**Kick-off: plug-in relay socket for control cabinets**

Panel builders want to wire a relay position once and later change the relay without touching a wire. We need a screw-terminal socket for the common 14-blade miniature relay, for DIN rail or panel. Plan for 500,000 a year at a factory cost of 1.20 euro or less.

**Must fit**
- Relay: base 28 x 21.5 mm, 35 g. Blades are 2.6 x 0.5 x 6.4 mm, in three rows of four at 4.4 mm and a fourth row with the outer two only. Rows are 4.1, 6.3 and 6.35 mm apart.
- Rail: IEC 60715, 35 x 7.5 mm.
- Panel: two M4 screws on a diagonal, 59 x 22 mm apart.
- Our relay hold-down clip: two hooks, 4.2 x 0.8 mm, on a diagonal 15 x 23.4 mm.
- Wire of 0.5 to 1.5 mm², or M3 fork lugs 5.5 mm wide.

**Targets**
- At most 32 mm along the rail, 85 mm across it with any release drawn out, 35 mm high, and 60 g.
- Each path: 5 A at 250 V AC, 20 milliohms at most.
- At least 3 mm through air and over surfaces between circuits and to the rail; 2,000 V AC test.
- Terminals take 0.6 N m and a 40 N tug on the wire.
- Every blade is held with 1 N or more. The relay goes in with 80 N at most, and the socket bears 80 N either way.
- It stays put on an upright rail and comes off with a flat screwdriver at 20 N or less.
- Closed cabinet, air to 55 °C. Plastics that carry live metal: UL 94 V-0.

**Our shop**
We make wiring accessories. One metal-forming line is free for this job. The assembly line can't solder or glue, and may turn the product over once.

---

Sizes are in mm. x runs across the rail, y along it, and z up from the mounting face.

## What the brief asks of the structure

Fourteen separate circuits must get from a 28 x 21.5 relay to fourteen screws, in a body no wider than 32. Three loads matter:
- 80 N on the relay, either way, or 5.7 N a blade.
- 0.6 N m on any screw.
- 40 N on any wire.

## Finding room for fourteen screws

**1. Two tiers at each end.** A 5.5 lug needs a bay of about 6 and a barrier, so I set the pitch at 6.9. Seven screws abreast would take 48. Four abreast take 27.6, and the body comes to 29. Each end therefore has four upper terminals and three lower ones. The fourth lower place holds the panel screw.

A third tier fails either way. Stepped outwards by the same 8.8 at each end, it makes the socket about 92 long. Stepped up by 11.1, it puts screw heads at 36.5.

**2. Two layers of conductors.** In a single layer, the links to the lower terminals would have to pass between the upper nuts' seats, which are only 1.4 apart. I run six links below an insulating plate and eight above it. The plate is 1.2 thick, and the lower links lie 3.1 above a closed floor.

**3. The first row faces the other way.** A contact is about 4.7 long, but the first two rows are 4.1 apart. Turning the first row's contacts round makes room for a wall between them.

**4. Walls and strips take turns.** The second row's links must cross the first row's stems. They share a 3 mm pitch: strip about 2 wide, wall about 1. The straight gap there is only about 1, so interlocking walls from shell, plate and base force the path round them. My estimate of the shortest path is 3.8. Terminal 4 finds no place at its own end, and its link runs about 35 under the deck to the other.

## One strip from blade to screw

**5. One-piece conductors.** A circuit board with soldered contacts is out, as the line can't solder. Each conductor is therefore one strip of tinned phosphor bronze, 0.5 thick: two leaves, stem, link and screw pad. The narrowest link is 1.9 x 0.5 = 0.95 mm², or 5.3 A/mm² at 5 A.

**6. Leaves that grip without yielding.** The free leaf is bent 1 degree past shut. I estimate 4 N on a blade, to be tested. At the heel, 4 N x 7.15 mm over a section modulus of 0.083 mm³ gives about 340 MPa, against a yield near 500. Two faces at a friction of 0.17 hold a blade with 1.4 N. At 0.3, fourteen blades need 34 N to slide, and more at first to part the leaves.

**7. Eight blanks for fourteen conductors.** The cost aim and the single forming line decide this. Mirrored conductors share a blank, all contacts have the same bends, and pre-tinned strip saves plating.

## Screws that plastic doesn't clamp

**8. Loose square nuts.** A thread cut in 0.5 strip has one turn. An M3 nut 2.4 high has nearly five. Washer, wire, pad and nut are squeezed together with no plastic between, so creep can't loosen the joint. A 5.65 pocket stops the 5.5 nut from turning, with about 55 N at each corner (600 N mm / 4 / 2.75 mm).

**9. Corner lugs against a tug.** Four lugs in the shell, 0.45 thick, lie over the nut's corners. Each takes 10 N on two roots 1.3 long: 10 / (2 x 1.3 x 0.45) = 8.5 MPa. The pad's corners are cut off to clear them.

**10. Screw M3 x 7.** With the washer flattened, its tip stops 0.5 above the floor in the lower tier. An 8 mm screw would run 0.5 into a floor 1.2 thick.

## Holding the rail

**11. Fixed hooks and a sprung slider.** A moulded spring latch would have to hold its force in bent nylon for years, and would relax. I use two fixed hooks that reach 2 behind one lip, and an acetal slider with a steel spring for the other. The hooks' slots open from 1.2 to 1.5, so the socket can tilt on and off.

**12. A slider that grips the edge.** The rail pushes the grip face back 0.35, which takes up play and leaves the nose 1.1 behind the lip. I estimate 6 N there. With a friction of 0.2 on both edges that holds 2.4 N, against about 0.9 N for socket and relay. Travel is 2.4, and the lip is free after 1.45.

## Closing the body

**13. Two snap arms.** The base latches into the shell without glue. A pull on the relay passes through four strips beside the arms' eyes: 80 / (4 x 1.13 x 1.02) = 17 MPa. Shell, plate and base are PA6-GF30 V0, for stiffness under the screws' torque and for the flame rating.

## Making it at 500,000 a year

- **Shell:** injection moulded with a straight pull. Windows above the catches let the cavity form their latching faces. Draft is 0.5 degree.
- **Inner plate:** injection moulded, parted at its flat underside; the seats are cored.
- **Base:** injection moulded with side cores for hooks, arm eyes and slider grooves.
- **Conductors:** blanked in a progressive die, then formed on a multi-slide. The inside bend radius is 1, twice the thickness.
- **Slider:** injection moulded in acetal, cored from below.
- **Spring:** coiled with closed ends, zinc plated and baked.
- **Bought:** 14 square nuts, and 14 screws with captive arched washers.

## Assembly, with one turn-over

1. Lay the shell upside down and load the eight upper conductors.
2. Drop in their nuts.
3. Fit the inner plate.
4. Load the six lower conductors and their nuts.
5. Beside the line, drop the slider through the base's notches and push it home. Squeeze the spring to 5.4 and set it over its spigot.
6. Press the base in until both arms latch.
7. Turn the socket over and drive the 14 screws.
8. Test continuity, insulation, blade grip and rail fit.

## Check against the brief

- **Size:** met without covers. 29 of 32 along the rail, 30 of 35 high and 74.6 across it, or 77 of 85 with the slider drawn out.
- **Mass:** met, also without covers, 54 of 60 g calculated.
- **Cost:** not costed, so 1.20 euro isn't shown; parts, tools and assembly must be priced before release. Shared blanks, pre-tinned strip and snap assembly serve it.
- **Relay and panel fit:** met by dimension, for panel screws with heads of 7 or less. Blade tips stop 3.5 above the contacts' heels.
- **Clip fit:** not shown. The slots take the 4.2 x 0.8 hooks, but the eyes under the bars are 2.6 wide. Unless the clip's drawing shows a narrower catch, the eyes must widen.
- **Rail:** fit met by dimension at the nominal width of 35; snapping onto the widest rails and the hold on an upright rail are to be tested.
- **Release at 20 N:** to be tested. I estimate 10 N to free the rail and 13.5 N at full travel.
- **Wire and lugs:** met. The narrowest bay is 5.8, and the clamp opens 2.9 with the nut fully engaged.
- **0.6 N m and 40 N tug:** to be tested. A tug at the pad's edge loads mainly two lugs, to about 17 MPa; their bending has still to be calculated.
- **Blade grip and entry force:** to be tested. One degree of error in the leaf moves 4 N to 3.2 N, which leaves 1.1 N of hold. Relaxation of the warm bronze comes off that and has to be worked out; the leaf may need more preload.
- **80 N either way:** to be tested, above all at hooks and catches.
- **20 milliohms:** to be tested. I estimate up to 4.4 in the strip, before the joints.
- **5 A in 55 °C air:** to be tested. I estimate 1.3 W lost in all.
- **3 mm insulation and 2,000 V:** estimated at 3.8 at the tightest path with the screws tight; to be tested. Missed between neighbouring screws left open: their heads rise above the barriers, and the path over these is about 1.6. The barriers must rise.
- **V-0:** the three parts that carry live metal are of a V-0 grade, but its rating must be confirmed down to the lugs' 0.45. The acetal slider isn't V-0.
- **Shop limits:** met in assembly, with no solder or glue and one turn-over. The forming line has one strip thickness, but 14 x 500,000 = 7 million conductors a year; whether its hours suffice has to be calculated.

Open: the coil has basic insulation from the contacts, not safe separation. The buyer must say whether any coil circuit has to be safe to touch.

Trade-off I accept:
- The long, bent blanks waste more than half of the strip.

## Live screws within a hand's reach

The screws are open to touch at up to 250 V, and a hand goes in there to change a relay. Protection against touch is missed: before release both ends need finger-safe covers, which the model that follows doesn't have. Still to be worked out are:
- **Openings:** they must admit a screwdriver and a 5.5 lug, but no finger. The upper screws' heads rise to 28.3 as their clamps open, 0.7 above the barriers.
- **Hold:** the covers must fasten to the shell without glue and leave the panel screws within reach.
- **Size, mass and cost:** the brief leaves 5 in height, 8 across the rail and 6 g for both covers. Their cost has to go into the 1.20 euro.

design.py (build123d, millimetres) builds the pieces and their assembly, and ends with product, the parts list, where each made piece names the folder of its shop programs. Its other words: bodies: what moves as one, the first standing still; joins: how the copies of a body hold; joints: a tree, each at 0 in the pose drawn; stops: copies that meet at the end of a range; couples: gears, screws, belts and cables; springs: their two ends; order: each copy with the way it comes from, and how far; show: about six seconds of the product at work; stands: false if it is held, hung or bolted down; mounted: what a wall, door or bench holds; comes_out: pulls right out; part_of: the larger machine; yearly: how many are made in a year; spec: the ratings, loads, sizes and flows of such a product; tools: tool points with their payload.

FILE: design.py
"""Screw-terminal socket for a 14-blade miniature relay: 5 A, 250 V, for DIN rail or panel."""

from itertools import pairwise
from math import cos, radians, sin, tan

from build123d import *


# Shell. Sizes off the middle are those of the slider end; the hook end is the same, turned.
# Inside corners of the mouldings are drawn sharp
DRAFT, BLEND = 0.5, 0.4
LENGTH, WIDTH, TOP = 70.5, 29, 27.6
DECK_L, DECK_W, DECK = 28, 21, 30
STEP_X, STEP_Z, CHAMFER = 27, 16.5, 1.5
PITCH, BAY_W = 6.9, 6.1
BAYS = [PITCH * (k - 1.5) for k in range(4)]
UPPER_X, UPPER_PAD, UPPER_BACK = 20.2, 22.4, 16.6
LOWER_X, LOWER_PAD, LOWER_BACK = 29, 11.3, 25
TIERS = (UPPER_X, UPPER_PAD, UPPER_BACK, BAYS), (LOWER_X, LOWER_PAD, LOWER_BACK, BAYS[:3])
FRONT, LEDGE = 33.7, 7.3
FOOT_Y, FOOT_H, FOOT_T, FOOT_R = PITCH + 0.4, 6.5, 2, 1
FIXING, FIXING_SLOT = (59 / 2, 22 / 2), (4.8, 4.2)  # two M4 panel screws with heads of 7
FOOT_WINDOW = (33, 34.2), (10.6, 13.4)
ANCHOR_X, ANCHOR_L, ANCHOR_GAP, ANCHOR_EYE = 7.5, 6.8, 4.6, 2.6  # for hold-down clips
ANCHOR_SLOT, ANCHOR_BAR, ANCHOR_Z = (11.2, 12.2), 13.2, 22.7
CATCH_X, CATCH_WINDOW = 11.8, (4.2, (-13.4, -12.1))
HOLE_X, HOLE_D, HOLE_Z = 7.2, 3.4, 22

# Relay socket 14: blades 2.6 x 0.5 x 6.4, columns at 4.4, rows 4.1, 6.3 and 6.35 apart
ROWS = [-9.1 + offset for offset in (0, 4.1, 10.4, 16.75)]
COLUMNS = [4.4 * (k - 1.5) for k in range(4)]
BLADES = [COLUMNS, COLUMNS, COLUMNS, COLUMNS[::3]]
SLOT_L, SLOT_W = 3, (1.5, 1.1)  # a slot narrows to lead its blade between the leaves

# DIN foot for the IEC 60715 top-hat rail 35 x 7.5
RAIL_X, RAIL_Z, LIP_SLOT = 35.5 / 2, 3.4, 1.2
HOOK_Y, HOOK_W, HOOK_REACH, HOOK_MARK_X = 10.1, 3, 2, -12.4
HOOK_EASE = 0.3  # the hooks' slots open toward their tips, so that the socket tilts off

# Inside. Air and creepage paths are about 4 between conductors (3.8 at the least), and over 5 to the rail
WALL, RIB, PLAY, FIT, LEAD = 1.2, 0.9, 0.1, 0.2, 0.2
ROOM_X, ROOM_Y, ROOM_STEP, ROOM_FOOT = 34.3, 13.55, 24.3, 6.5
FLOOR = RAIL_Z + WALL
PLATE_Z = 12
PLATE_TOP = PLATE_Z + WALL
CELL_U, CELL_W, CELL_Z = (-1.55, 3.9), 3.4, (17.2, 28.6)  # U runs from a blade toward its conductor's stem
CELLS_Y, STEM_SLOT_U, STEM_SLOT_Y = 9.5, (2.3, CELL_U[1]), (8.7, 10.2, 10.2)
GUARD_Z = CELL_Z[0] - PLAY
POST_U, POST_W = (-0.4, 1.1), 1.4
POCKET, LUG_RELIEF, SEAT, SEAT_BORE = 5.65, 0.05, 5.5, 3.4
LANE = 3  # where the second row's links cross the first row's stems, conductors and walls take turns at this pitch
CROSS_X, SPINE_X, SPINE_W, SPINE_Z = (-14.8, -7.6), -20, 1.25, 5.7
RIM, FIN, FENCE_Y, FENCE_X = 1, 1, 8.2, (-17, 3)
CATCH_Y, CATCH_Z, CATCH_W, CATCH_H, CATCH_SLOPE, CATCH_ROOM = 12.35, 23.5, 2.8, 2.8, 10, 0.2
ARM_X, ARM_W, ARM_Y, ARM_TOP = 11.2, 5.8, (-13.3, -11.95), 25.9
STOP_X, STOP_W, STOP_Z = (33, 34.8), 4, 1.85  # the tooth that ends the slider's pull

# Conductors of tinned, hard-rolled CuSn4 (R540)
STRIP, BEND_R, FLAT = 0.5, 1, 0.52
LEAF_W, LEAF_H, LEAF_LEANS, FLARE, FLARE_L = 2, 8.4, (6, 19), 35, 1
LEAF_GAP, LEAF_PRELOAD = 0.02, 1  # the free leaf is bent 1 degree past shut; a blade opens the pair against 4 N
KNEE_Z, KNEE = 22, 8  # below its knee a stem leans in under the contact
LINK_W, PAD_W, PAD_HOLE, PAD_END = 2.9, 5.4, 3.2, 2.7
PAD_SIDE = PAD_END - (PAD_W - LINK_W) / 2  # a pad's corners are cut off for the lugs that hold its nut down
UPPER_RISER, LOWER_RISER = UPPER_BACK - 0.5, LOWER_BACK - 0.5
UPPER_RUN, LOWER_RUN = PLATE_TOP + STRIP / 2, 8
MID_R = BEND_R + STRIP / 2
CROWN_Z = CELL_Z[1] - PLAY - STRIP / 2
HEEL_Z = CROWN_Z - LEAF_H
TERMINALS = {  # row, column, end, bay
    1: (0, 3, -1, 3), 2: (0, 2, -1, 2), 3: (0, 1, -1, 1), 4: (0, 0, 1, 0),
    5: (1, 3, -1, 3), 6: (1, 2, -1, 2), 7: (1, 1, -1, 1), 8: (1, 0, -1, 0),
    9: (2, 3, 1, 3), 10: (2, 2, 1, 2), 11: (2, 1, 1, 1), 12: (2, 0, 1, 0),
    13: (3, 3, 1, 2), 14: (3, 0, 1, 1)}
UPPER, LOWER = range(5, 13), (1, 2, 3, 4, 13, 14)
INNER, OUTER, COIL, BESIDE_COIL = (BAYS[2], LINK_W), (BAYS[3], LINK_W), (COLUMNS[3], LEAF_W), (3.2, 2.4)  # lanes: offset and width
CROSSING = (1.5, 1.9), (4.5, 2), (7.5, 2), (10.65, 2.2)  # of conductors 2, 6, 1 and 5, between the walls
FIRST_STEM = {KNEE_Z: (7.1, 2.8), CELL_Z[0]: CROSSING[2], PLATE_Z: CROSSING[2], LOWER_RUN: (9, LINK_W)}
INNER_STEM = {KNEE_Z: (COLUMNS[2], 2.8), CELL_Z[0]: (2.1, 2.6)}
OUTER_STEM = {KNEE_Z: (7.7, LINK_W), CELL_Z[0]: (10, LINK_W), UPPER_RUN: OUTER}
LANES = {  # a blank's lanes down its stem, by z, and along its level run, by x; a pair is one blank, either way up
    (1,): (FIRST_STEM, {FENCE_X[0]: OUTER, -LOWER_RISER: OUTER}),
    (2, 3): ({KNEE_Z: (2.1, 2.8), CELL_Z[0]: (1.55, 1.9), LOWER_RUN: CROSSING[0]},
             {CROSS_X[0]: CROSSING[0], -16.5: (2.3, LINK_W), -18.5: INNER, -LOWER_RISER: INNER}),
    (4,): (FIRST_STEM, {ROWS[1]: OUTER, LOWER_RISER: OUTER}),
    (5, 8): (OUTER_STEM, {CROSS_X[1] + 2 * FIT: CROSSING[3], -UPPER_RISER: CROSSING[3]}),
    (6, 7): ({**INNER_STEM, UPPER_RUN: (4.3, 2.6)}, {CROSS_X[1] + 2 * FIT: CROSSING[1], -UPPER_RISER: CROSSING[1]}),
    (9, 12): (OUTER_STEM, {UPPER_RISER: OUTER}),
    (10, 11): ({**INNER_STEM, UPPER_RUN: BESIDE_COIL}, {UPPER_RISER: BESIDE_COIL}),
    (13, 14): ({KNEE_Z: COIL, LOWER_RUN: COIL}, {18: (BAYS[2], LEAF_W), LOWER_RISER: (BAYS[2], LEAF_W)})}

# M3 terminal screw, whose captive, arched washer locks it, and JIS B 1163 square nut.
THREAD, SCREW_L, NECK_D, NECK_L, HEAD_D, HEAD_H = 3, 7, 2.4, 0.85, 5.4, 1.8
CROSS, CROSS_W = 3.6, 0.8
WASHER, WASHER_T, WASHER_ARCH, WASHER_HOLE = 5.4, 0.8, 0.4, 2.7
NUT, NUT_H = 5.5, 2.4
HEAD_Z = WASHER_T + WASHER_ARCH
THREAD_PITCH, ENGAGED = 0.5, SCREW_L - HEAD_Z - STRIP

# Slider, across from its middle
SLIDER_Y, SLIDER_Z, RUN, TRAVEL = BAYS[1], (0.1, 3.25), 0.2, 2.4
NOSE_X, GRIP_X, RAMP = 15.8, 16.9, 1.7  # the rail's edge pushes the grip face out 0.35 against the spring
SHOULDER_X, BODY_Y, TAB_Y, LUG_Z = 32, 7.2, 8.5, 1.7
TAB = [(SHOULDER_X, BODY_Y), (SHOULDER_X, TAB_Y), (35.8, TAB_Y), (37.3, 7.1), (37.3, 5.7), (39.3, 2.7)]
NOTCHES, LUGS, DROP_IN = [(21.6, 26.3), (SHOULDER_X, 36)], [(18.3, 22.6), (28.7, 33)], 3.5
RECESS_X, RECESS_Y, RECESS_W = (19, 33), 4.7, 3
PRY_X, PRY_SLOT, PRY_R, PRY_DEPTH = 36.3, (0.8, 6.6), 2.1, 2.2
WINDOW_X, WINDOW_W, SPRING_POST = (20.2, 28.9), 4, (27.2, 28.7)
SPRING_D, WIRE, SPRING_Z, SPIGOT_L = 3.1, 0.45, 1.75, 1.5
SPRING_L = SPRING_POST[0] - WINDOW_X[0]

CUT = Mode.SUBTRACT


def span(middle, size):
    return middle - size / 2, middle + size / 2


def both_sides(offset):
    return offset, -offset


def lean(height):
    return height * tan(radians(DRAFT))


def drafted(plan, z, mode=Mode.ADD, lead=0):
    """Extrudes a plan from height z[0] up or down to z[1], narrowing by the draft; lead chamfers that end."""
    with BuildPart() as prism:
        extrude(plan.sketch, abs(z[1] - z[0]), taper=DRAFT)
        if lead:
            chamfer(prism.edges().group_by(Axis.Z)[-1], lead)
    add(Pos(Z=z[0]) * (prism.part if z[1] > z[0] else prism.part.mirror(Plane.XY)), mode=mode)


def block(x, y, z, mode=Mode.ADD, ends=1, across=(0,), lead=0):
    """A drafted block over the spans x and y, at each offset across; ends=2 repeats it, turned, at the other end."""
    with BuildSketch() as plan, PolarLocations(0, ends), Locations([(sum(x) / 2, sum(y) / 2 + offset) for offset in across]):
        Rectangle(abs(x[1] - x[0]), abs(y[1] - y[0]))
    drafted(plan, z, mode, lead)


def stem_side(row):
    return 1 if row else -1


def cell(row, reach=CELL_U):
    return sorted(ROWS[row] + stem_side(row) * u for u in reach)


def catch_top(y):
    """A catch's face rises toward the wall, so that an arm on the short side still draws itself over it."""
    return y, CATCH_Z + (y - CATCH_Y) * tan(radians(CATCH_SLOPE))


def catches(mode):
    """Ramped catches for the eyes of the base's arms"""
    profile = [catch_top(CATCH_Y), (CATCH_Y, CATCH_Z - 0.6), (ROOM_Y, CATCH_Z - CATCH_H), catch_top(ROOM_Y)]
    for end in 1, -1:
        with BuildSketch(Plane.YZ.offset(end * ARM_X)) as catch:
            Polygon(*[(-end * y, z) for y, z in profile], align=None)
        extrude(catch.sketch, CATCH_W / 2, both=True, mode=mode)


def top_openings():
    """Windows over the two catches, and the slot and recess of each clip anchor."""
    block(span(CATCH_X, CATCH_WINDOW[0]), CATCH_WINDOW[1], (TOP, CATCH_Z), CUT, 2)
    for y in ANCHOR_SLOT, (ANCHOR_BAR, WIDTH):
        block(span(ANCHOR_X, ANCHOR_GAP), y, (DECK, ANCHOR_Z), CUT, 2)


def shell_hollow():
    """The room in the shell, open below"""
    inside, ceiling = (-ROOM_Y, ROOM_Y), TOP - WALL
    with BuildPart() as hollow:
        block(span(0, 2 * (UPPER_BACK - 1)), inside, (0, ceiling))
        block(span(0, 2 * ROOM_STEP), inside, (0, PLATE_TOP))
        block((RAIL_X, ROOM_X), (-ROOM_Y, ROOM_FOOT), (0, FLOOR), ends=2)
        block((LOWER_X, ROOM_X), span(0, POCKET), (0, LEDGE - WALL), ends=2, across=BAYS[:3])
        # A square pocket for each nut, lugs over the nut's four corners, and a slot behind for the conductor
        for x, pad, back, bays in TIERS:
            pocket, neck = (size + 2 * lean(pad) for size in (POCKET, LINK_W + FIT))
            block(span(x, pocket), span(0, pocket), (0, pad), ends=2, across=bays)
            with BuildSketch(Plane.XY.offset(pad)), PolarLocations(0, 2), Locations([(x, y) for y in bays]):
                Rectangle(pocket, pocket)
                RegularPolygon(PAD_W / 2 + PAD_SIDE + FIT, 4, mode=CUT)
            extrude(amount=-STRIP, mode=CUT)
            block((back - 2, x), span(0, neck), (0, pad), ends=2, across=bays)
        block((-UPPER_X, CROSS_X[0]), span(0, LANE - FIT), (0, UPPER_PAD - BEND_R - STRIP), across=both_sides(CROSSING[1][0]))
        # Boxes for the hold-down clips, and the eyes under their bars
        block(span(ANCHOR_X, ANCHOR_L), (CELLS_Y - 1, WIDTH), (ceiling, ANCHOR_Z - 1.5), CUT, 2)
        block(span(ANCHOR_X, ANCHOR_EYE), (ANCHOR_SLOT[1] - 0.4, ROOM_Y), (0, TOP - 0.2), ends=2)
        # The block of contact cells, cored between the coil's two round the boss of the round hole
        block((cell(0)[0] - WALL, cell(3)[1] + WALL), span(0, 2 * CELLS_Y), (ceiling, CELL_Z[0]), CUT)
        block((cell(3)[0], DECK_L / 2 - 1), span(0, 2 * COLUMNS[2] + CELL_W), CELL_Z)
        with BuildSketch(mode=Mode.PRIVATE) as boss, Locations((HOLE_X, 0)):
            Circle(HOLE_D / 2 + 1)
        drafted(boss, (DECK, HOLE_Z - WALL), CUT)
        # A walled cell for each contact; the outer stems of three rows lean out through slots
        for row, columns in enumerate(BLADES):
            block(cell(row), span(0, CELL_W), CELL_Z, across=columns)
        for row, reach in enumerate(STEM_SLOT_Y):
            block(cell(row, STEM_SLOT_U), span(0, reach - COLUMNS[3]), (CELL_Z[0], ceiling), across=both_sides((reach + COLUMNS[3]) / 2))
        # A spine along the middle, which reaches down between stems 2 and 3
        block(span(0, 2 * UPPER_BACK), span(0, SPINE_W), (CELL_Z[1], PLATE_TOP), CUT)
        block((SPINE_X, CROSS_X[1]), span(0, SPINE_W), (CELL_Z[1], SPINE_Z), CUT, lead=LEAD)
        catches(CUT)
        top_openings()
        # Cored feet, rail channel, and the slider's opening with its stop
        block((LOWER_BACK + 0.3, ROOM_X), (FOOT_Y + 0.2, ROOM_Y), (0, FOOT_H - FOOT_T), ends=2)
        block(span(0, 2 * RAIL_X), span(0, WIDTH + 4), (0, RAIL_Z))
        block((LOWER_X, LENGTH / 2 + 2), span(SLIDER_Y, 2 * (TAB_Y + RUN)), (0, RAIL_Z + PLAY))
        block(STOP_X, span(SLIDER_Y, STOP_W), (LEDGE - WALL, STOP_Z), CUT)
    return hollow.part


def make_shell():
    hollow = shell_hollow()
    with BuildPart() as shell:
        with BuildSketch(mode=Mode.PRIVATE) as plan:
            Rectangle(LENGTH, WIDTH)
            fillet([v for v in plan.vertices() if v.X * v.Y > 0], FOOT_R)
        drafted(plan, (0, TOP))
        # Lower tiers and feet
        block((STEP_X, LENGTH), (-WIDTH, WIDTH), (TOP, STEP_Z), CUT, 2)
        block((LOWER_BACK, LENGTH), (FOOT_Y, WIDTH), (TOP, FOOT_H), CUT, 2)
        block((STEP_X + lean(TOP - STEP_Z), LENGTH), (FOOT_Y, WIDTH), (STEP_Z, FOOT_H), CUT, 2)  # room for the panel screw's head
        across = shell.edges().filter_by(Axis.Y)
        chamfer([e for e in across if abs(e.center().Z - TOP) < 0.01 or e.center().Z > FOOT_H + 1 and abs(e.center().X) > FRONT], CHAMFER)
        # Deck and clip anchors
        with BuildSketch(mode=Mode.PRIVATE) as deck:
            RectangleRounded(DECK_L, DECK_W, BLEND)
        drafted(deck, (TOP, DECK))
        block(span(ANCHOR_X, ANCHOR_L), (0, WIDTH / 2 - lean(TOP)), (TOP, DECK), ends=2)
        top_openings()
        catches(Mode.ADD)
        # Terminal bays between barriers; their floors lie just below the pads, clear of the clamp
        for _, pad, back, bays in TIERS:
            block((back, LENGTH), span(0, BAY_W), (TOP, pad - LUG_RELIEF), CUT, 2, bays)
        block((FRONT, LENGTH), span(0, BAY_W), (TOP, LEDGE), CUT, 2, BAYS[:3])
        add(hollow, mode=CUT)
        # Blade slots and round hole
        for row, columns in zip(ROWS, BLADES):
            mouth, throat = (span(row, width) for width in SLOT_W)
            with BuildSketch(*[Plane.XZ.offset(y) for y in columns]):
                Polygon(*[(x, CELL_Z[1]) for x in throat], *[(x, DECK) for x in mouth[::-1]], align=None)
            extrude(amount=SLOT_L / 2, both=True, mode=CUT)
        with BuildSketch(mode=Mode.PRIVATE) as hole, Locations((HOLE_X, 0)):
            Circle(HOLE_D / 2)
        drafted(hole, (DECK, HOLE_Z), CUT)
        # Fixing holes and windows in the feet
        with BuildSketch(Plane.XY.offset(FOOT_H)), PolarLocations(0, 2), Locations(FIXING):
            SlotOverall(*FIXING_SLOT)
        extrude(amount=-FOOT_T, mode=CUT)
        block(*FOOT_WINDOW, (FOOT_H, FOOT_H - FOOT_T), CUT, 2)
    return shell.part


def seats(tier, floor):
    """At both ends, a seat under each nut: it shuts the shell's pocket, and has a blind bore for the screw."""
    x, pad, _, bays = tier
    top = pad - STRIP - NUT_H
    block(span(x, SEAT), span(0, SEAT), (floor, top), ends=2, across=bays, lead=2 * LEAD)
    with BuildSketch() as bores, PolarLocations(0, 2), Locations([(x, y) for y in bays]):
        Circle(SEAT_BORE / 2)
    drafted(bores, (top, floor), CUT)


def supports(rows, floor):
    """A post under each contact takes the push of the relay."""
    for row in rows:
        block(cell(row, POST_U), span(0, POST_W), (floor, HEEL_Z - STRIP / 2), across=BLADES[row], lead=LEAD)


def make_inner_plate():
    x, y = ROOM_STEP - lean(PLATE_Z) - FIT, ROOM_Y - lean(PLATE_Z) - FIT
    crossing, coil_pass = (CROSS_X[0] - FIT, CROSS_X[1] + FIT), LEAF_W + 2 * FIT
    with BuildPart() as plate:
        block(span(0, 2 * x), span(0, 2 * y), (PLATE_Z, PLATE_TOP))
        seats(TIERS[0], PLATE_TOP)
        supports((1, 2), PLATE_TOP)
        # Ribs inside links 5 and 8, collars round the coil's stems, and fingers that shut the clip boxes
        block(CROSS_X, span(0, RIB), (PLATE_TOP, GUARD_Z), across=both_sides(3 * LANE), lead=LEAD)
        block((crossing[1], cell(1)[1] + RIB), span(0, RIB), (PLATE_TOP, GUARD_Z), across=BLADES[3], lead=LEAD)
        block((cell(3)[0] - RIB, cell(3)[1] + RIB), span(0, coil_pass + 2 * RIB), (PLATE_TOP, GUARD_Z), across=BLADES[3], lead=LEAD)
        block(span(ANCHOR_X, ANCHOR_EYE - 2 * FIT), (y - WALL, y - lean(WALL)), (PLATE_TOP, ANCHOR_Z), ends=2, lead=LEAD)
        # Openings for the lower conductors, the shell's spine, and the base's fins, supports and arms
        with BuildSketch(mode=Mode.PRIVATE) as openings:
            with Locations((sum(crossing) / 2, 0)):
                Rectangle(crossing[1] - crossing[0], 6 * LANE - RIB + 2 * PLAY)
            with Locations((SPINE_X, 0)):
                Rectangle(CROSS_X[1] - SPINE_X, SPINE_W, align=(Align.MIN, Align.CENTER))
            with Locations([(sum(cell(3)) / 2, y) for y in BLADES[3]]):
                Rectangle(CELL_U[1] - CELL_U[0], coil_pass)
            with PolarLocations(0, 2), Locations((ARM_X, ARM_Y[1] + PLAY)):
                Rectangle(ARM_W + 2 * FIT, ARM_W, align=(Align.CENTER, Align.MAX))
        drafted(openings, (GUARD_Z, PLATE_Z), CUT)
    return plate.part


def track_grooves():
    """The room for the slider's lugs, which widens toward the end of the base."""
    with BuildPart() as grooves:
        for x in NOSE_X, LENGTH / 2:
            with BuildSketch(Plane.YZ.offset(x)), Locations((SLIDER_Y, RAIL_Z)):
                Rectangle(2 * (TAB_Y + RUN + lean(x - NOSE_X)), RAIL_Z - LUG_Z + PLAY + lean(x - NOSE_X), align=(Align.CENTER, Align.MAX))
        loft(ruled=True)
    return grooves.part


def arm_eye(end):
    """The opening in a snap arm: its bar has passed the catch, with room to spare, when the base is home."""
    sill = CATCH_Z - CATCH_H
    profile = [catch_top(-ARM_Y[1]), (-ARM_Y[1], sill), (ROOM_Y, sill - FIT), catch_top(ROOM_Y)]
    with BuildPart() as eye:
        with BuildSketch(Plane.YZ.offset(end * ARM_X)):
            Polygon(*[(-end * y, z + CATCH_ROOM) for y, z in profile], align=None)
        extrude(amount=CATCH_W / 2 + FIT, both=True)
    return eye.part


def make_base():
    grooves, eyes = track_grooves(), [arm_eye(1), arm_eye(-1)]
    x, y, foot_x, foot_y = (size - FIT for size in (ROOM_X, ROOM_Y, ROOM_STEP, ROOM_FOOT))
    half = [(x, -y), (x, foot_y), (foot_x, foot_y), (foot_x, y)]
    with BuildPart() as base:
        with BuildSketch(mode=Mode.PRIVATE) as plan:
            Polygon(*half, *[(-u, -v) for u, v in half], align=None)
        drafted(plan, (FLOOR, 0))
        # Rail channel and cored ends; the pockets are of one depth
        block(span(0, 2 * RAIL_X), span(0, WIDTH), (0, RAIL_Z), CUT)
        block((WALL - x, -RAIL_X - WALL), (WALL - foot_y, y - WALL), (0, RAIL_Z), CUT)
        block((WALL - foot_x, -RAIL_X - WALL), (WALL - y, 0), (0, RAIL_Z), CUT)
        block((RAIL_X + WALL, foot_x - WALL), (foot_y + 0.5, y - WALL), (0, RAIL_Z), CUT)
        # Fixed hooks, each with a shallow field before it
        for offset in both_sides(HOOK_Y):
            with BuildSketch(Plane.XZ.offset(offset)):
                lip, tip = RAIL_Z - LIP_SLOT, HOOK_REACH - RAIL_X
                Polygon((-RAIL_X - 0.5, 0), (-RAIL_X, 0), (tip, lip - HOOK_EASE - 0.5), (tip, lip - HOOK_EASE), (-RAIL_X, lip), (-RAIL_X - 0.5, lip), align=None)
            extrude(amount=HOOK_W / 2, both=True)
        block((HOOK_REACH - RAIL_X, HOOK_MARK_X), span(0, HOOK_W), (RAIL_Z, RAIL_Z + 0.15), CUT, across=both_sides(HOOK_Y))
        # Slider track: notched lips, grooves behind them, the spring's post, and a gap for the shell's stop
        block((0, LENGTH), span(SLIDER_Y, 2 * (BODY_Y + RUN)), (0, RAIL_Z), CUT)
        for notch in NOTCHES:
            block(notch, span(SLIDER_Y, 2 * (TAB_Y + RUN)), (0, LUG_Z), CUT)
        add(grooves, mode=CUT)
        block(SPRING_POST, span(SLIDER_Y, WINDOW_W - 2 * RUN), (RAIL_Z, 0.2))
        block((STOP_X[0] - FIT, LENGTH), span(SLIDER_Y, STOP_W + 2 * FIT), (FLOOR, RAIL_Z), CUT)
        # Seats and supports; an unbroken rim and ribs fence the links and carry the inner plate
        seats(TIERS[1], FLOOR)
        supports((0, 3), FLOOR)
        reach = foot_x - FIT
        block(span(0, 2 * reach), (-y, RIM - y), (FLOOR, PLATE_Z), ends=2, lead=LEAD)
        for fence, spine in ((-reach, FENCE_X[0]), (-reach, SPINE_X)), ((FENCE_X[1], reach), (CROSS_X[1], reach)):
            block(fence, span(0, RIB), (FLOOR, PLATE_Z), across=both_sides(FENCE_Y), lead=LEAD)
            block(spine, span(0, WALL), (FLOOR, PLATE_Z), lead=LEAD)
        block(cell(3, POST_U), span(0, POST_W), (FLOOR, PLATE_Z), across=both_sides((COLUMNS[3] + FENCE_Y) / 2))  # ties the coil's supports to the ribs
        # Fins that part links 6 and 7 from the first row's stems
        block(CROSS_X, span(0, FIN), (FLOOR, GUARD_Z), across=both_sides(LANE) + both_sides(2 * LANE), lead=LEAD)
        # Snap arms
        block(span(ARM_X, ARM_W), ARM_Y, (FLOOR, ARM_TOP), ends=2)
        add(eyes, mode=CUT)
    return base.part


def screw_place(n):
    """Where the screw of terminal n meets the top of its pad."""
    _, _, end, bay = TERMINALS[n]
    return Vector(end * UPPER_X, BAYS[bay], UPPER_PAD) if n in UPPER else Vector(end * LOWER_X, BAYS[bay], LOWER_PAD)


def setback(turn):
    """From the corner of two straights to where their bend begins."""
    return MID_R * tan(radians(abs(turn)) / 2)


def contact():
    """Corners (u, z) of the contact: a flared leaf, a heel, and a second leaf that turns over into the stem."""
    free, fast = LEAF_LEANS
    jaw = (LEAF_GAP + STRIP) / 2 + MID_R
    free_u, fast_u, stem_u = setback(90 + free) - jaw, jaw - setback(90 + fast), jaw + FLAT + MID_R
    back = setback(90 + free) - setback(FLARE + free)
    flare_u, flare_z = free_u - back * sin(radians(free)), CROWN_Z - back * cos(radians(free))
    return [(flare_u - FLARE_L * sin(radians(FLARE)), flare_z + FLARE_L * cos(radians(FLARE))), (flare_u, flare_z),
            (free_u - LEAF_H * tan(radians(free)), HEEL_Z), (fast_u + LEAF_H * tan(radians(fast)), HEEL_Z), (fast_u, CROWN_Z), (stem_u, CROWN_Z)]


def route(n):
    """Corners and changes of width along conductor n, from the free leaf's tip to the pad's end: x, z, y, width."""
    row, column, end, _ = TERMINALS[n]
    x, y, way, screw = ROWS[row], COLUMNS[column], stem_side(row), screw_place(n)
    stem, run = next(LANES[pair] for pair in LANES if n in pair)
    side, level, pad = y / abs(y), min(stem), screw.Z - STRIP / 2
    points = [(x + way * u, z, y, LEAF_W) for u, z in contact()]
    knee = points[-1][0]
    points += [(knee - way * (KNEE_Z - z) * tan(radians(KNEE)), z, side * offset, width) for z, (offset, width) in stem.items()]
    points += [(along, level, side * offset, width) for along, (offset, width) in run.items()]
    points += [(points[-1][0], pad, screw.Y, LINK_W)]
    return points + [(screw.X + end * u, pad, screw.Y, w) for u, w in ((-PAD_END, LINK_W), (-PAD_SIDE, PAD_W), (PAD_SIDE, PAD_W), (PAD_END, LINK_W))]


def sections(n):
    """The strip's section at both ends of each straight: middle, heading, width, and the bend about +y that starts there."""
    points = route(n)
    ways = [Vector(b[0] - a[0], 0, b[1] - a[1]).normalized() for a, b in pairwise(points)]
    for (x, z, y, width), before, after in zip(points, ways[:1] + ways, ways + ways[-1:]):
        turn = round(before.get_signed_angle(after, Vector(0, 1, 0)), 3)
        yield Vector(x, y, z) - before * setback(turn), before, width, turn
        if turn:
            yield Vector(x, y, z) + after * setback(turn), after, width, 0


def make_conductor(n):
    with BuildPart() as conductor:
        for (start, way, width, turn), (stop, _, next_width, _) in pairwise(sections(n)):
            with BuildSketch(Plane(start, (0, 1, 0), way)):
                Rectangle(width, STRIP)
            if turn:
                about = Vector(0, turn, 0).normalized()
                revolve(axis=Axis(start + about.cross(way) * MID_R, about), revolution_arc=abs(turn))
            else:
                with BuildSketch(Plane(stop, (0, 1, 0), way)):
                    Rectangle(next_width, STRIP)
                loft(ruled=True)
        with Locations(screw_place(n)):
            Hole(PAD_HOLE / 2, STRIP)
    return conductor.part


def make_slider():
    low, high = SLIDER_Z
    outline = [(NOSE_X, BODY_Y), *TAB]
    with BuildPart() as slider:
        with BuildSketch(Plane.XY.offset(low)):
            Polygon(*[(x, -y) for x, y in outline], *outline[::-1], align=None)
        extrude(amount=high - low)
        draft(slider.faces().filter_by(Axis.Z, reverse=True), Plane.XY.offset(high), -DRAFT)
        fillet([e for e in slider.edges().group_by(Axis.Z)[-1] if e.center().X > LENGTH / 2], BLEND)
        # Nose: room for the rail's lip above, up to the face that grips its edge, and a lead-in below
        with BuildSketch(Plane.XZ):
            lip = RAIL_Z - LIP_SLOT
            Polygon((NOSE_X, lip), (GRIP_X, lip), (GRIP_X, high), (NOSE_X, high), align=None)
            Polygon((NOSE_X, low), (NOSE_X + RAMP, low), (NOSE_X, low + RAMP), align=None)
        extrude(amount=TAB_Y, both=True, mode=CUT)
        # Lugs drop through the base's notches and run behind its lips; the tab's shoulders rest on the lips' ends
        for lug in LUGS:
            block(lug, span(0, 2 * TAB_Y - 0.1), (high, LUG_Z))
        # Cored underside, and the spring's window
        block(RECESS_X, span(0, RECESS_W), (low, high - WALL), CUT, across=both_sides(RECESS_Y))
        block(WINDOW_X, span(0, WINDOW_W), (low, high), CUT)
        with BuildSketch(Plane.YZ.offset(WINDOW_X[0])), Locations((0, SPRING_Z)):
            Circle(SPRING_D / 2 - WIRE - 0.1)
        extrude(amount=SPIGOT_L, taper=5)
        # Pocket for a screwdriver
        with BuildSketch(Plane.XY.offset(high)), Locations((PRY_X, 0)):
            Circle(PRY_R)
            Rectangle(PRY_R, 2 * PRY_R, align=(Align.MAX, Align.CENTER), mode=CUT)
            Rectangle(*PRY_SLOT)
        extrude(amount=-PRY_DEPTH, mode=CUT)
        # Pocket for the shell's stop
        block((STOP_X[0] - TRAVEL, STOP_X[1] + RUN), span(0, STOP_W + 2 * RUN), (high, STOP_Z - RUN), CUT)
    return slider.part


def make_spring():
    with BuildPart() as spring:
        with BuildSketch():
            Circle(SPRING_D / 2)
            Circle(SPRING_D / 2 - WIRE, mode=CUT)
        extrude(amount=SPRING_L)
    return spring.part


def make_screw():
    with BuildPart() as screw:
        with BuildSketch(Plane.XZ) as half:
            r = THREAD / 2
            Polygon((0, -SCREW_L), (r - 0.3, -SCREW_L), (r, 0.3 - SCREW_L), (r, -NECK_L), (NECK_D / 2, -NECK_L), (NECK_D / 2, 0),
                    (HEAD_D / 2, 0), (HEAD_D / 2, HEAD_H), (0, HEAD_H), align=None)
            fillet(half.vertices().group_by(Axis.Y)[-1].sort_by(Axis.X)[-1], 1.1)
        revolve(axis=Axis.Z)
        # Cross recess and slot
        for plane in Plane.XZ, Plane.YZ:
            with BuildSketch(plane):
                Polygon((-0.5, 0.2), (0.5, 0.2), (CROSS / 2, HEAD_H), (-CROSS / 2, HEAD_H), align=None)
            extrude(amount=CROSS_W / 2, both=True, mode=CUT)
        with Locations((0, 0, HEAD_H)):
            Cone(0.4, 1.2, 1.5, align=(Align.CENTER, Align.CENTER, Align.MAX), mode=CUT)
            Box(HEAD_D, CROSS_W, 1.4, mode=CUT)
    return screw.part


def make_washer():
    with BuildPart() as washer:
        with BuildSketch(Plane.YZ):
            arch = [(-WASHER / 2, 0), (-WASHER / 2 + 0.3, 0), (-1.7, WASHER_ARCH), (1.7, WASHER_ARCH), (WASHER / 2 - 0.3, 0), (WASHER / 2, 0)]
            Polygon(*arch, (WASHER / 2, WASHER_T), (1.9, HEAD_Z), (-1.9, HEAD_Z), (-WASHER / 2, WASHER_T), align=None)
        extrude(amount=WASHER / 2, both=True)
        fillet(washer.edges().filter_by(Axis.Z), 0.4)
        Hole(WASHER_HOLE / 2)
    return washer.part


def make_nut():
    with BuildPart() as nut:
        Box(NUT, NUT, NUT_H, align=(Align.CENTER, Align.CENTER, Align.MAX))
        Hole(THREAD / 2)
    return nut.part


if __name__ == "__main__":
    screw, washer, nut = make_screw(), make_washer(), make_nut()
    places = [Location(screw_place(n)) for n in TERMINALS]
    assembly = Compound(children=[
        Location() * make_shell(),  # Shell-1
        Location() * make_inner_plate(),  # Inner plate-1
        Location() * make_base(),  # Base-1
        Location() * make_conductor(1),  # Conductor 1-1
        Location() * make_conductor(2),  # Conductor 2-1
        Location() * make_conductor(3),  # Conductor 3-1
        Location() * make_conductor(4),  # Conductor 4-1
        Location() * make_conductor(5),  # Conductor 5-1
        Location() * make_conductor(6),  # Conductor 6-1
        Location() * make_conductor(7),  # Conductor 7-1
        Location() * make_conductor(8),  # Conductor 8-1
        Location() * make_conductor(9),  # Conductor 9-1
        Location() * make_conductor(10),  # Conductor 10-1
        Location() * make_conductor(11),  # Conductor 11-1
        Location() * make_conductor(12),  # Conductor 12-1
        Location() * make_conductor(13),  # Conductor 13-1
        Location() * make_conductor(14),  # Conductor 14-1
        *[place * Pos(Z=-STRIP) * nut for place in places],  # Nut
        *[place * washer for place in places],  # Clamp washer
        *[place * Pos(Z=HEAD_Z) * Rot(Z=35 * k) * screw for k, place in enumerate(places)],  # Terminal screw
        Location((0, SLIDER_Y, 0)) * make_slider(),  # Slider-1
        Location((WINDOW_X[0], SLIDER_Y, SPRING_Z), (0, 90, 0)) * make_spring(),  # Spring-1
    ])

PLASTIC = {"material": "PA6-GF30 V0", "finish": "#1b1b1d plastic"}  # glass-filled, to bear the screws' torque
SEMS = {"bought": "terminal screw M3x7, cross recess, with captive square washer", "material": "steel", "finish": "zinc steel"}
product = {
    "name": "Relay socket, 14 blades, DIN rail",
    "yearly": 500000,
    "pieces": {
        "Shell": {"folder": "shell", **PLASTIC},
        "Inner plate": {"folder": "inner_plate", **PLASTIC},
        "Base": {"folder": "base", **PLASTIC},
        **{f"Conductor {n}": {"folder": f"conductor_{n}", "material": "phosphor bronze", "finish": "tin"} for n in TERMINALS},
        "Slider": {"folder": "slider", "material": "acetal (POM)", "finish": "#f58a0a plastic"},
        "Spring": {"folder": "spring", "material": "spring steel", "finish": "zinc steel"},
        "Nut": {"bought": "JIS B 1163 square nut M3", "material": "steel", "finish": "zinc steel",
                "threads": [{"male": False, "d": THREAD, "pitch": THREAD_PITCH, "from": [0, 0, 0], "to": [0, 0, -NUT_H]}]},
        "Terminal screw": {**SEMS, "threads": [{"male": True, "d": THREAD, "pitch": THREAD_PITCH, "from": [0, 0, -NECK_L], "to": [0, 0, -SCREW_L]}]},
        "Clamp washer": SEMS},
    "bodies": {"socket": ["Shell-1"], "slider": ["Slider-1"],
               **{f"screw {n}": [f"Terminal screw-{n}"] for n in TERMINALS}, **{f"washer {n}": [f"Clamp washer-{n}"] for n in TERMINALS}},
    "joins": [["Base-1", "Shell-1", "snap"]],
    "joints": [{"name": "release", "type": "slide", "on": "socket", "moves": "slider", "at": [LOWER_X, SLIDER_Y, SPRING_Z], "axis": [1, 0, 0], "range": [0, TRAVEL]},
               *[{"name": f"clamp {n}", "type": "slide", "on": "socket", "moves": f"washer {n}", "at": screw_place(n), "axis": [0, 0, 1],
                  "range": [0, DECK - screw_place(n).Z], "comes_out": True} for n in TERMINALS],
               *[{"name": f"terminal {n}", "type": "hinge", "on": f"washer {n}", "moves": f"screw {n}", "at": screw_place(n), "axis": [0, 0, 1],
                  "range": [0, 360 * ENGAGED / THREAD_PITCH]} for n in TERMINALS]],
    "couples": [{"follows": f"clamp {n}", "drive": f"terminal {n}", "ratio": THREAD_PITCH / 360, "between": [f"Nut-{n}", f"Terminal screw-{n}"]} for n in TERMINALS],
    "stops": [{"joint": "release", "at": 0, "between": ["Slider-1", "Base-1"]}, {"joint": "release", "at": TRAVEL, "between": ["Slider-1", "Shell-1"]}],
    "springs": [{"copy": "Spring-1", "from": ["slider", [WINDOW_X[0], SLIDER_Y, SPRING_Z]], "to": ["socket", [WINDOW_X[0] + SPRING_L, SLIDER_Y, SPRING_Z]]}],
    "order": [  # the shell lies upside down, so that conductors and nuts stay where they are dropped
        {"put": ["Shell-1"]},
        {"put": [f"Conductor {n}-1" for n in UPPER], "from": [0, 0, -1], "travel": DECK},
        {"put": [f"Nut-{n}" for n in UPPER], "from": [0, 0, -1], "travel": DECK},
        {"put": ["Inner plate-1"], "from": [0, 0, -1], "travel": 26},
        {"put": [f"Conductor {n}-1" for n in LOWER], "from": [0, 0, -1], "travel": DECK},
        {"put": [f"Nut-{n}" for n in LOWER], "from": [0, 0, -1], "travel": DECK},
        {"group": "base", "steps": [
            {"put": ["Base-1"]},
            {"put": ["Slider-1"], "path": [[DROP_IN, 0, 0], [0, 0, -8]]},
            {"put": ["Spring-1"], "from": [0, 0, -1], "travel": 6}]},  # squeezed to 5.4 to pass the spigot
        {"put": ["@base"], "from": [0, 0, -1], "travel": 28},
        *[{"put": [f"Terminal screw-{n}", f"Clamp washer-{n}"], "from": [0, 0, 1], "travel": 28} for n in TERMINALS]],
    "show": [{"move": {"release": TRAVEL}, "seconds": 1}, {"move": {"release": 0}, "seconds": 0.5},
             {"move": {f"terminal {n}": 1800 for n in (11, 12, 14)}, "seconds": 2.5}, {"move": {f"terminal {n}": 0 for n in (11, 12, 14)}, "seconds": 2}],
    "stands": False, "mounted": ["Base-1"], "part_of": "control cabinet",  # the rail holds the base's hooks and the slider's nose
    "spec": {"volts": 250, "amps": 5, "hz": 50, "ka": 1,  # prospective, behind a 6 A fuse
             "watts_lost": 1.3, "ip": 0, "size": [75, WIDTH, DECK], "grams": 54,
             "swap": {"pull": [0, 0, 1], "grip": "Shell-1", "release": "release", "live": False, "tools": True},  # it tilts off about its hooks
             "loads": [{"on": "Shell-1", "newtons": 80, "way": [0, 0, -1], "at": [0, 0, DECK]},  # the relay is pushed in
                       {"on": "Shell-1", "newtons": 80, "way": [0, 0, 1], "at": [0, 0, DECK]},  # and drawn
                       {"on": "Nut-11", "newtons": 40, "way": [0, 0, 1]},  # a wire is tugged
                       {"joint": "release", "newtons": 30}, {"joint": "terminal 11", "newton_metres": 0.6}],
             "mates": [["Base-1", "DIN foot", [0, 0, RAIL_Z], [0, 0, -1]], ["Shell-1", "relay socket 14", [0, 0, DECK], [0, 0, 1]]]},
}
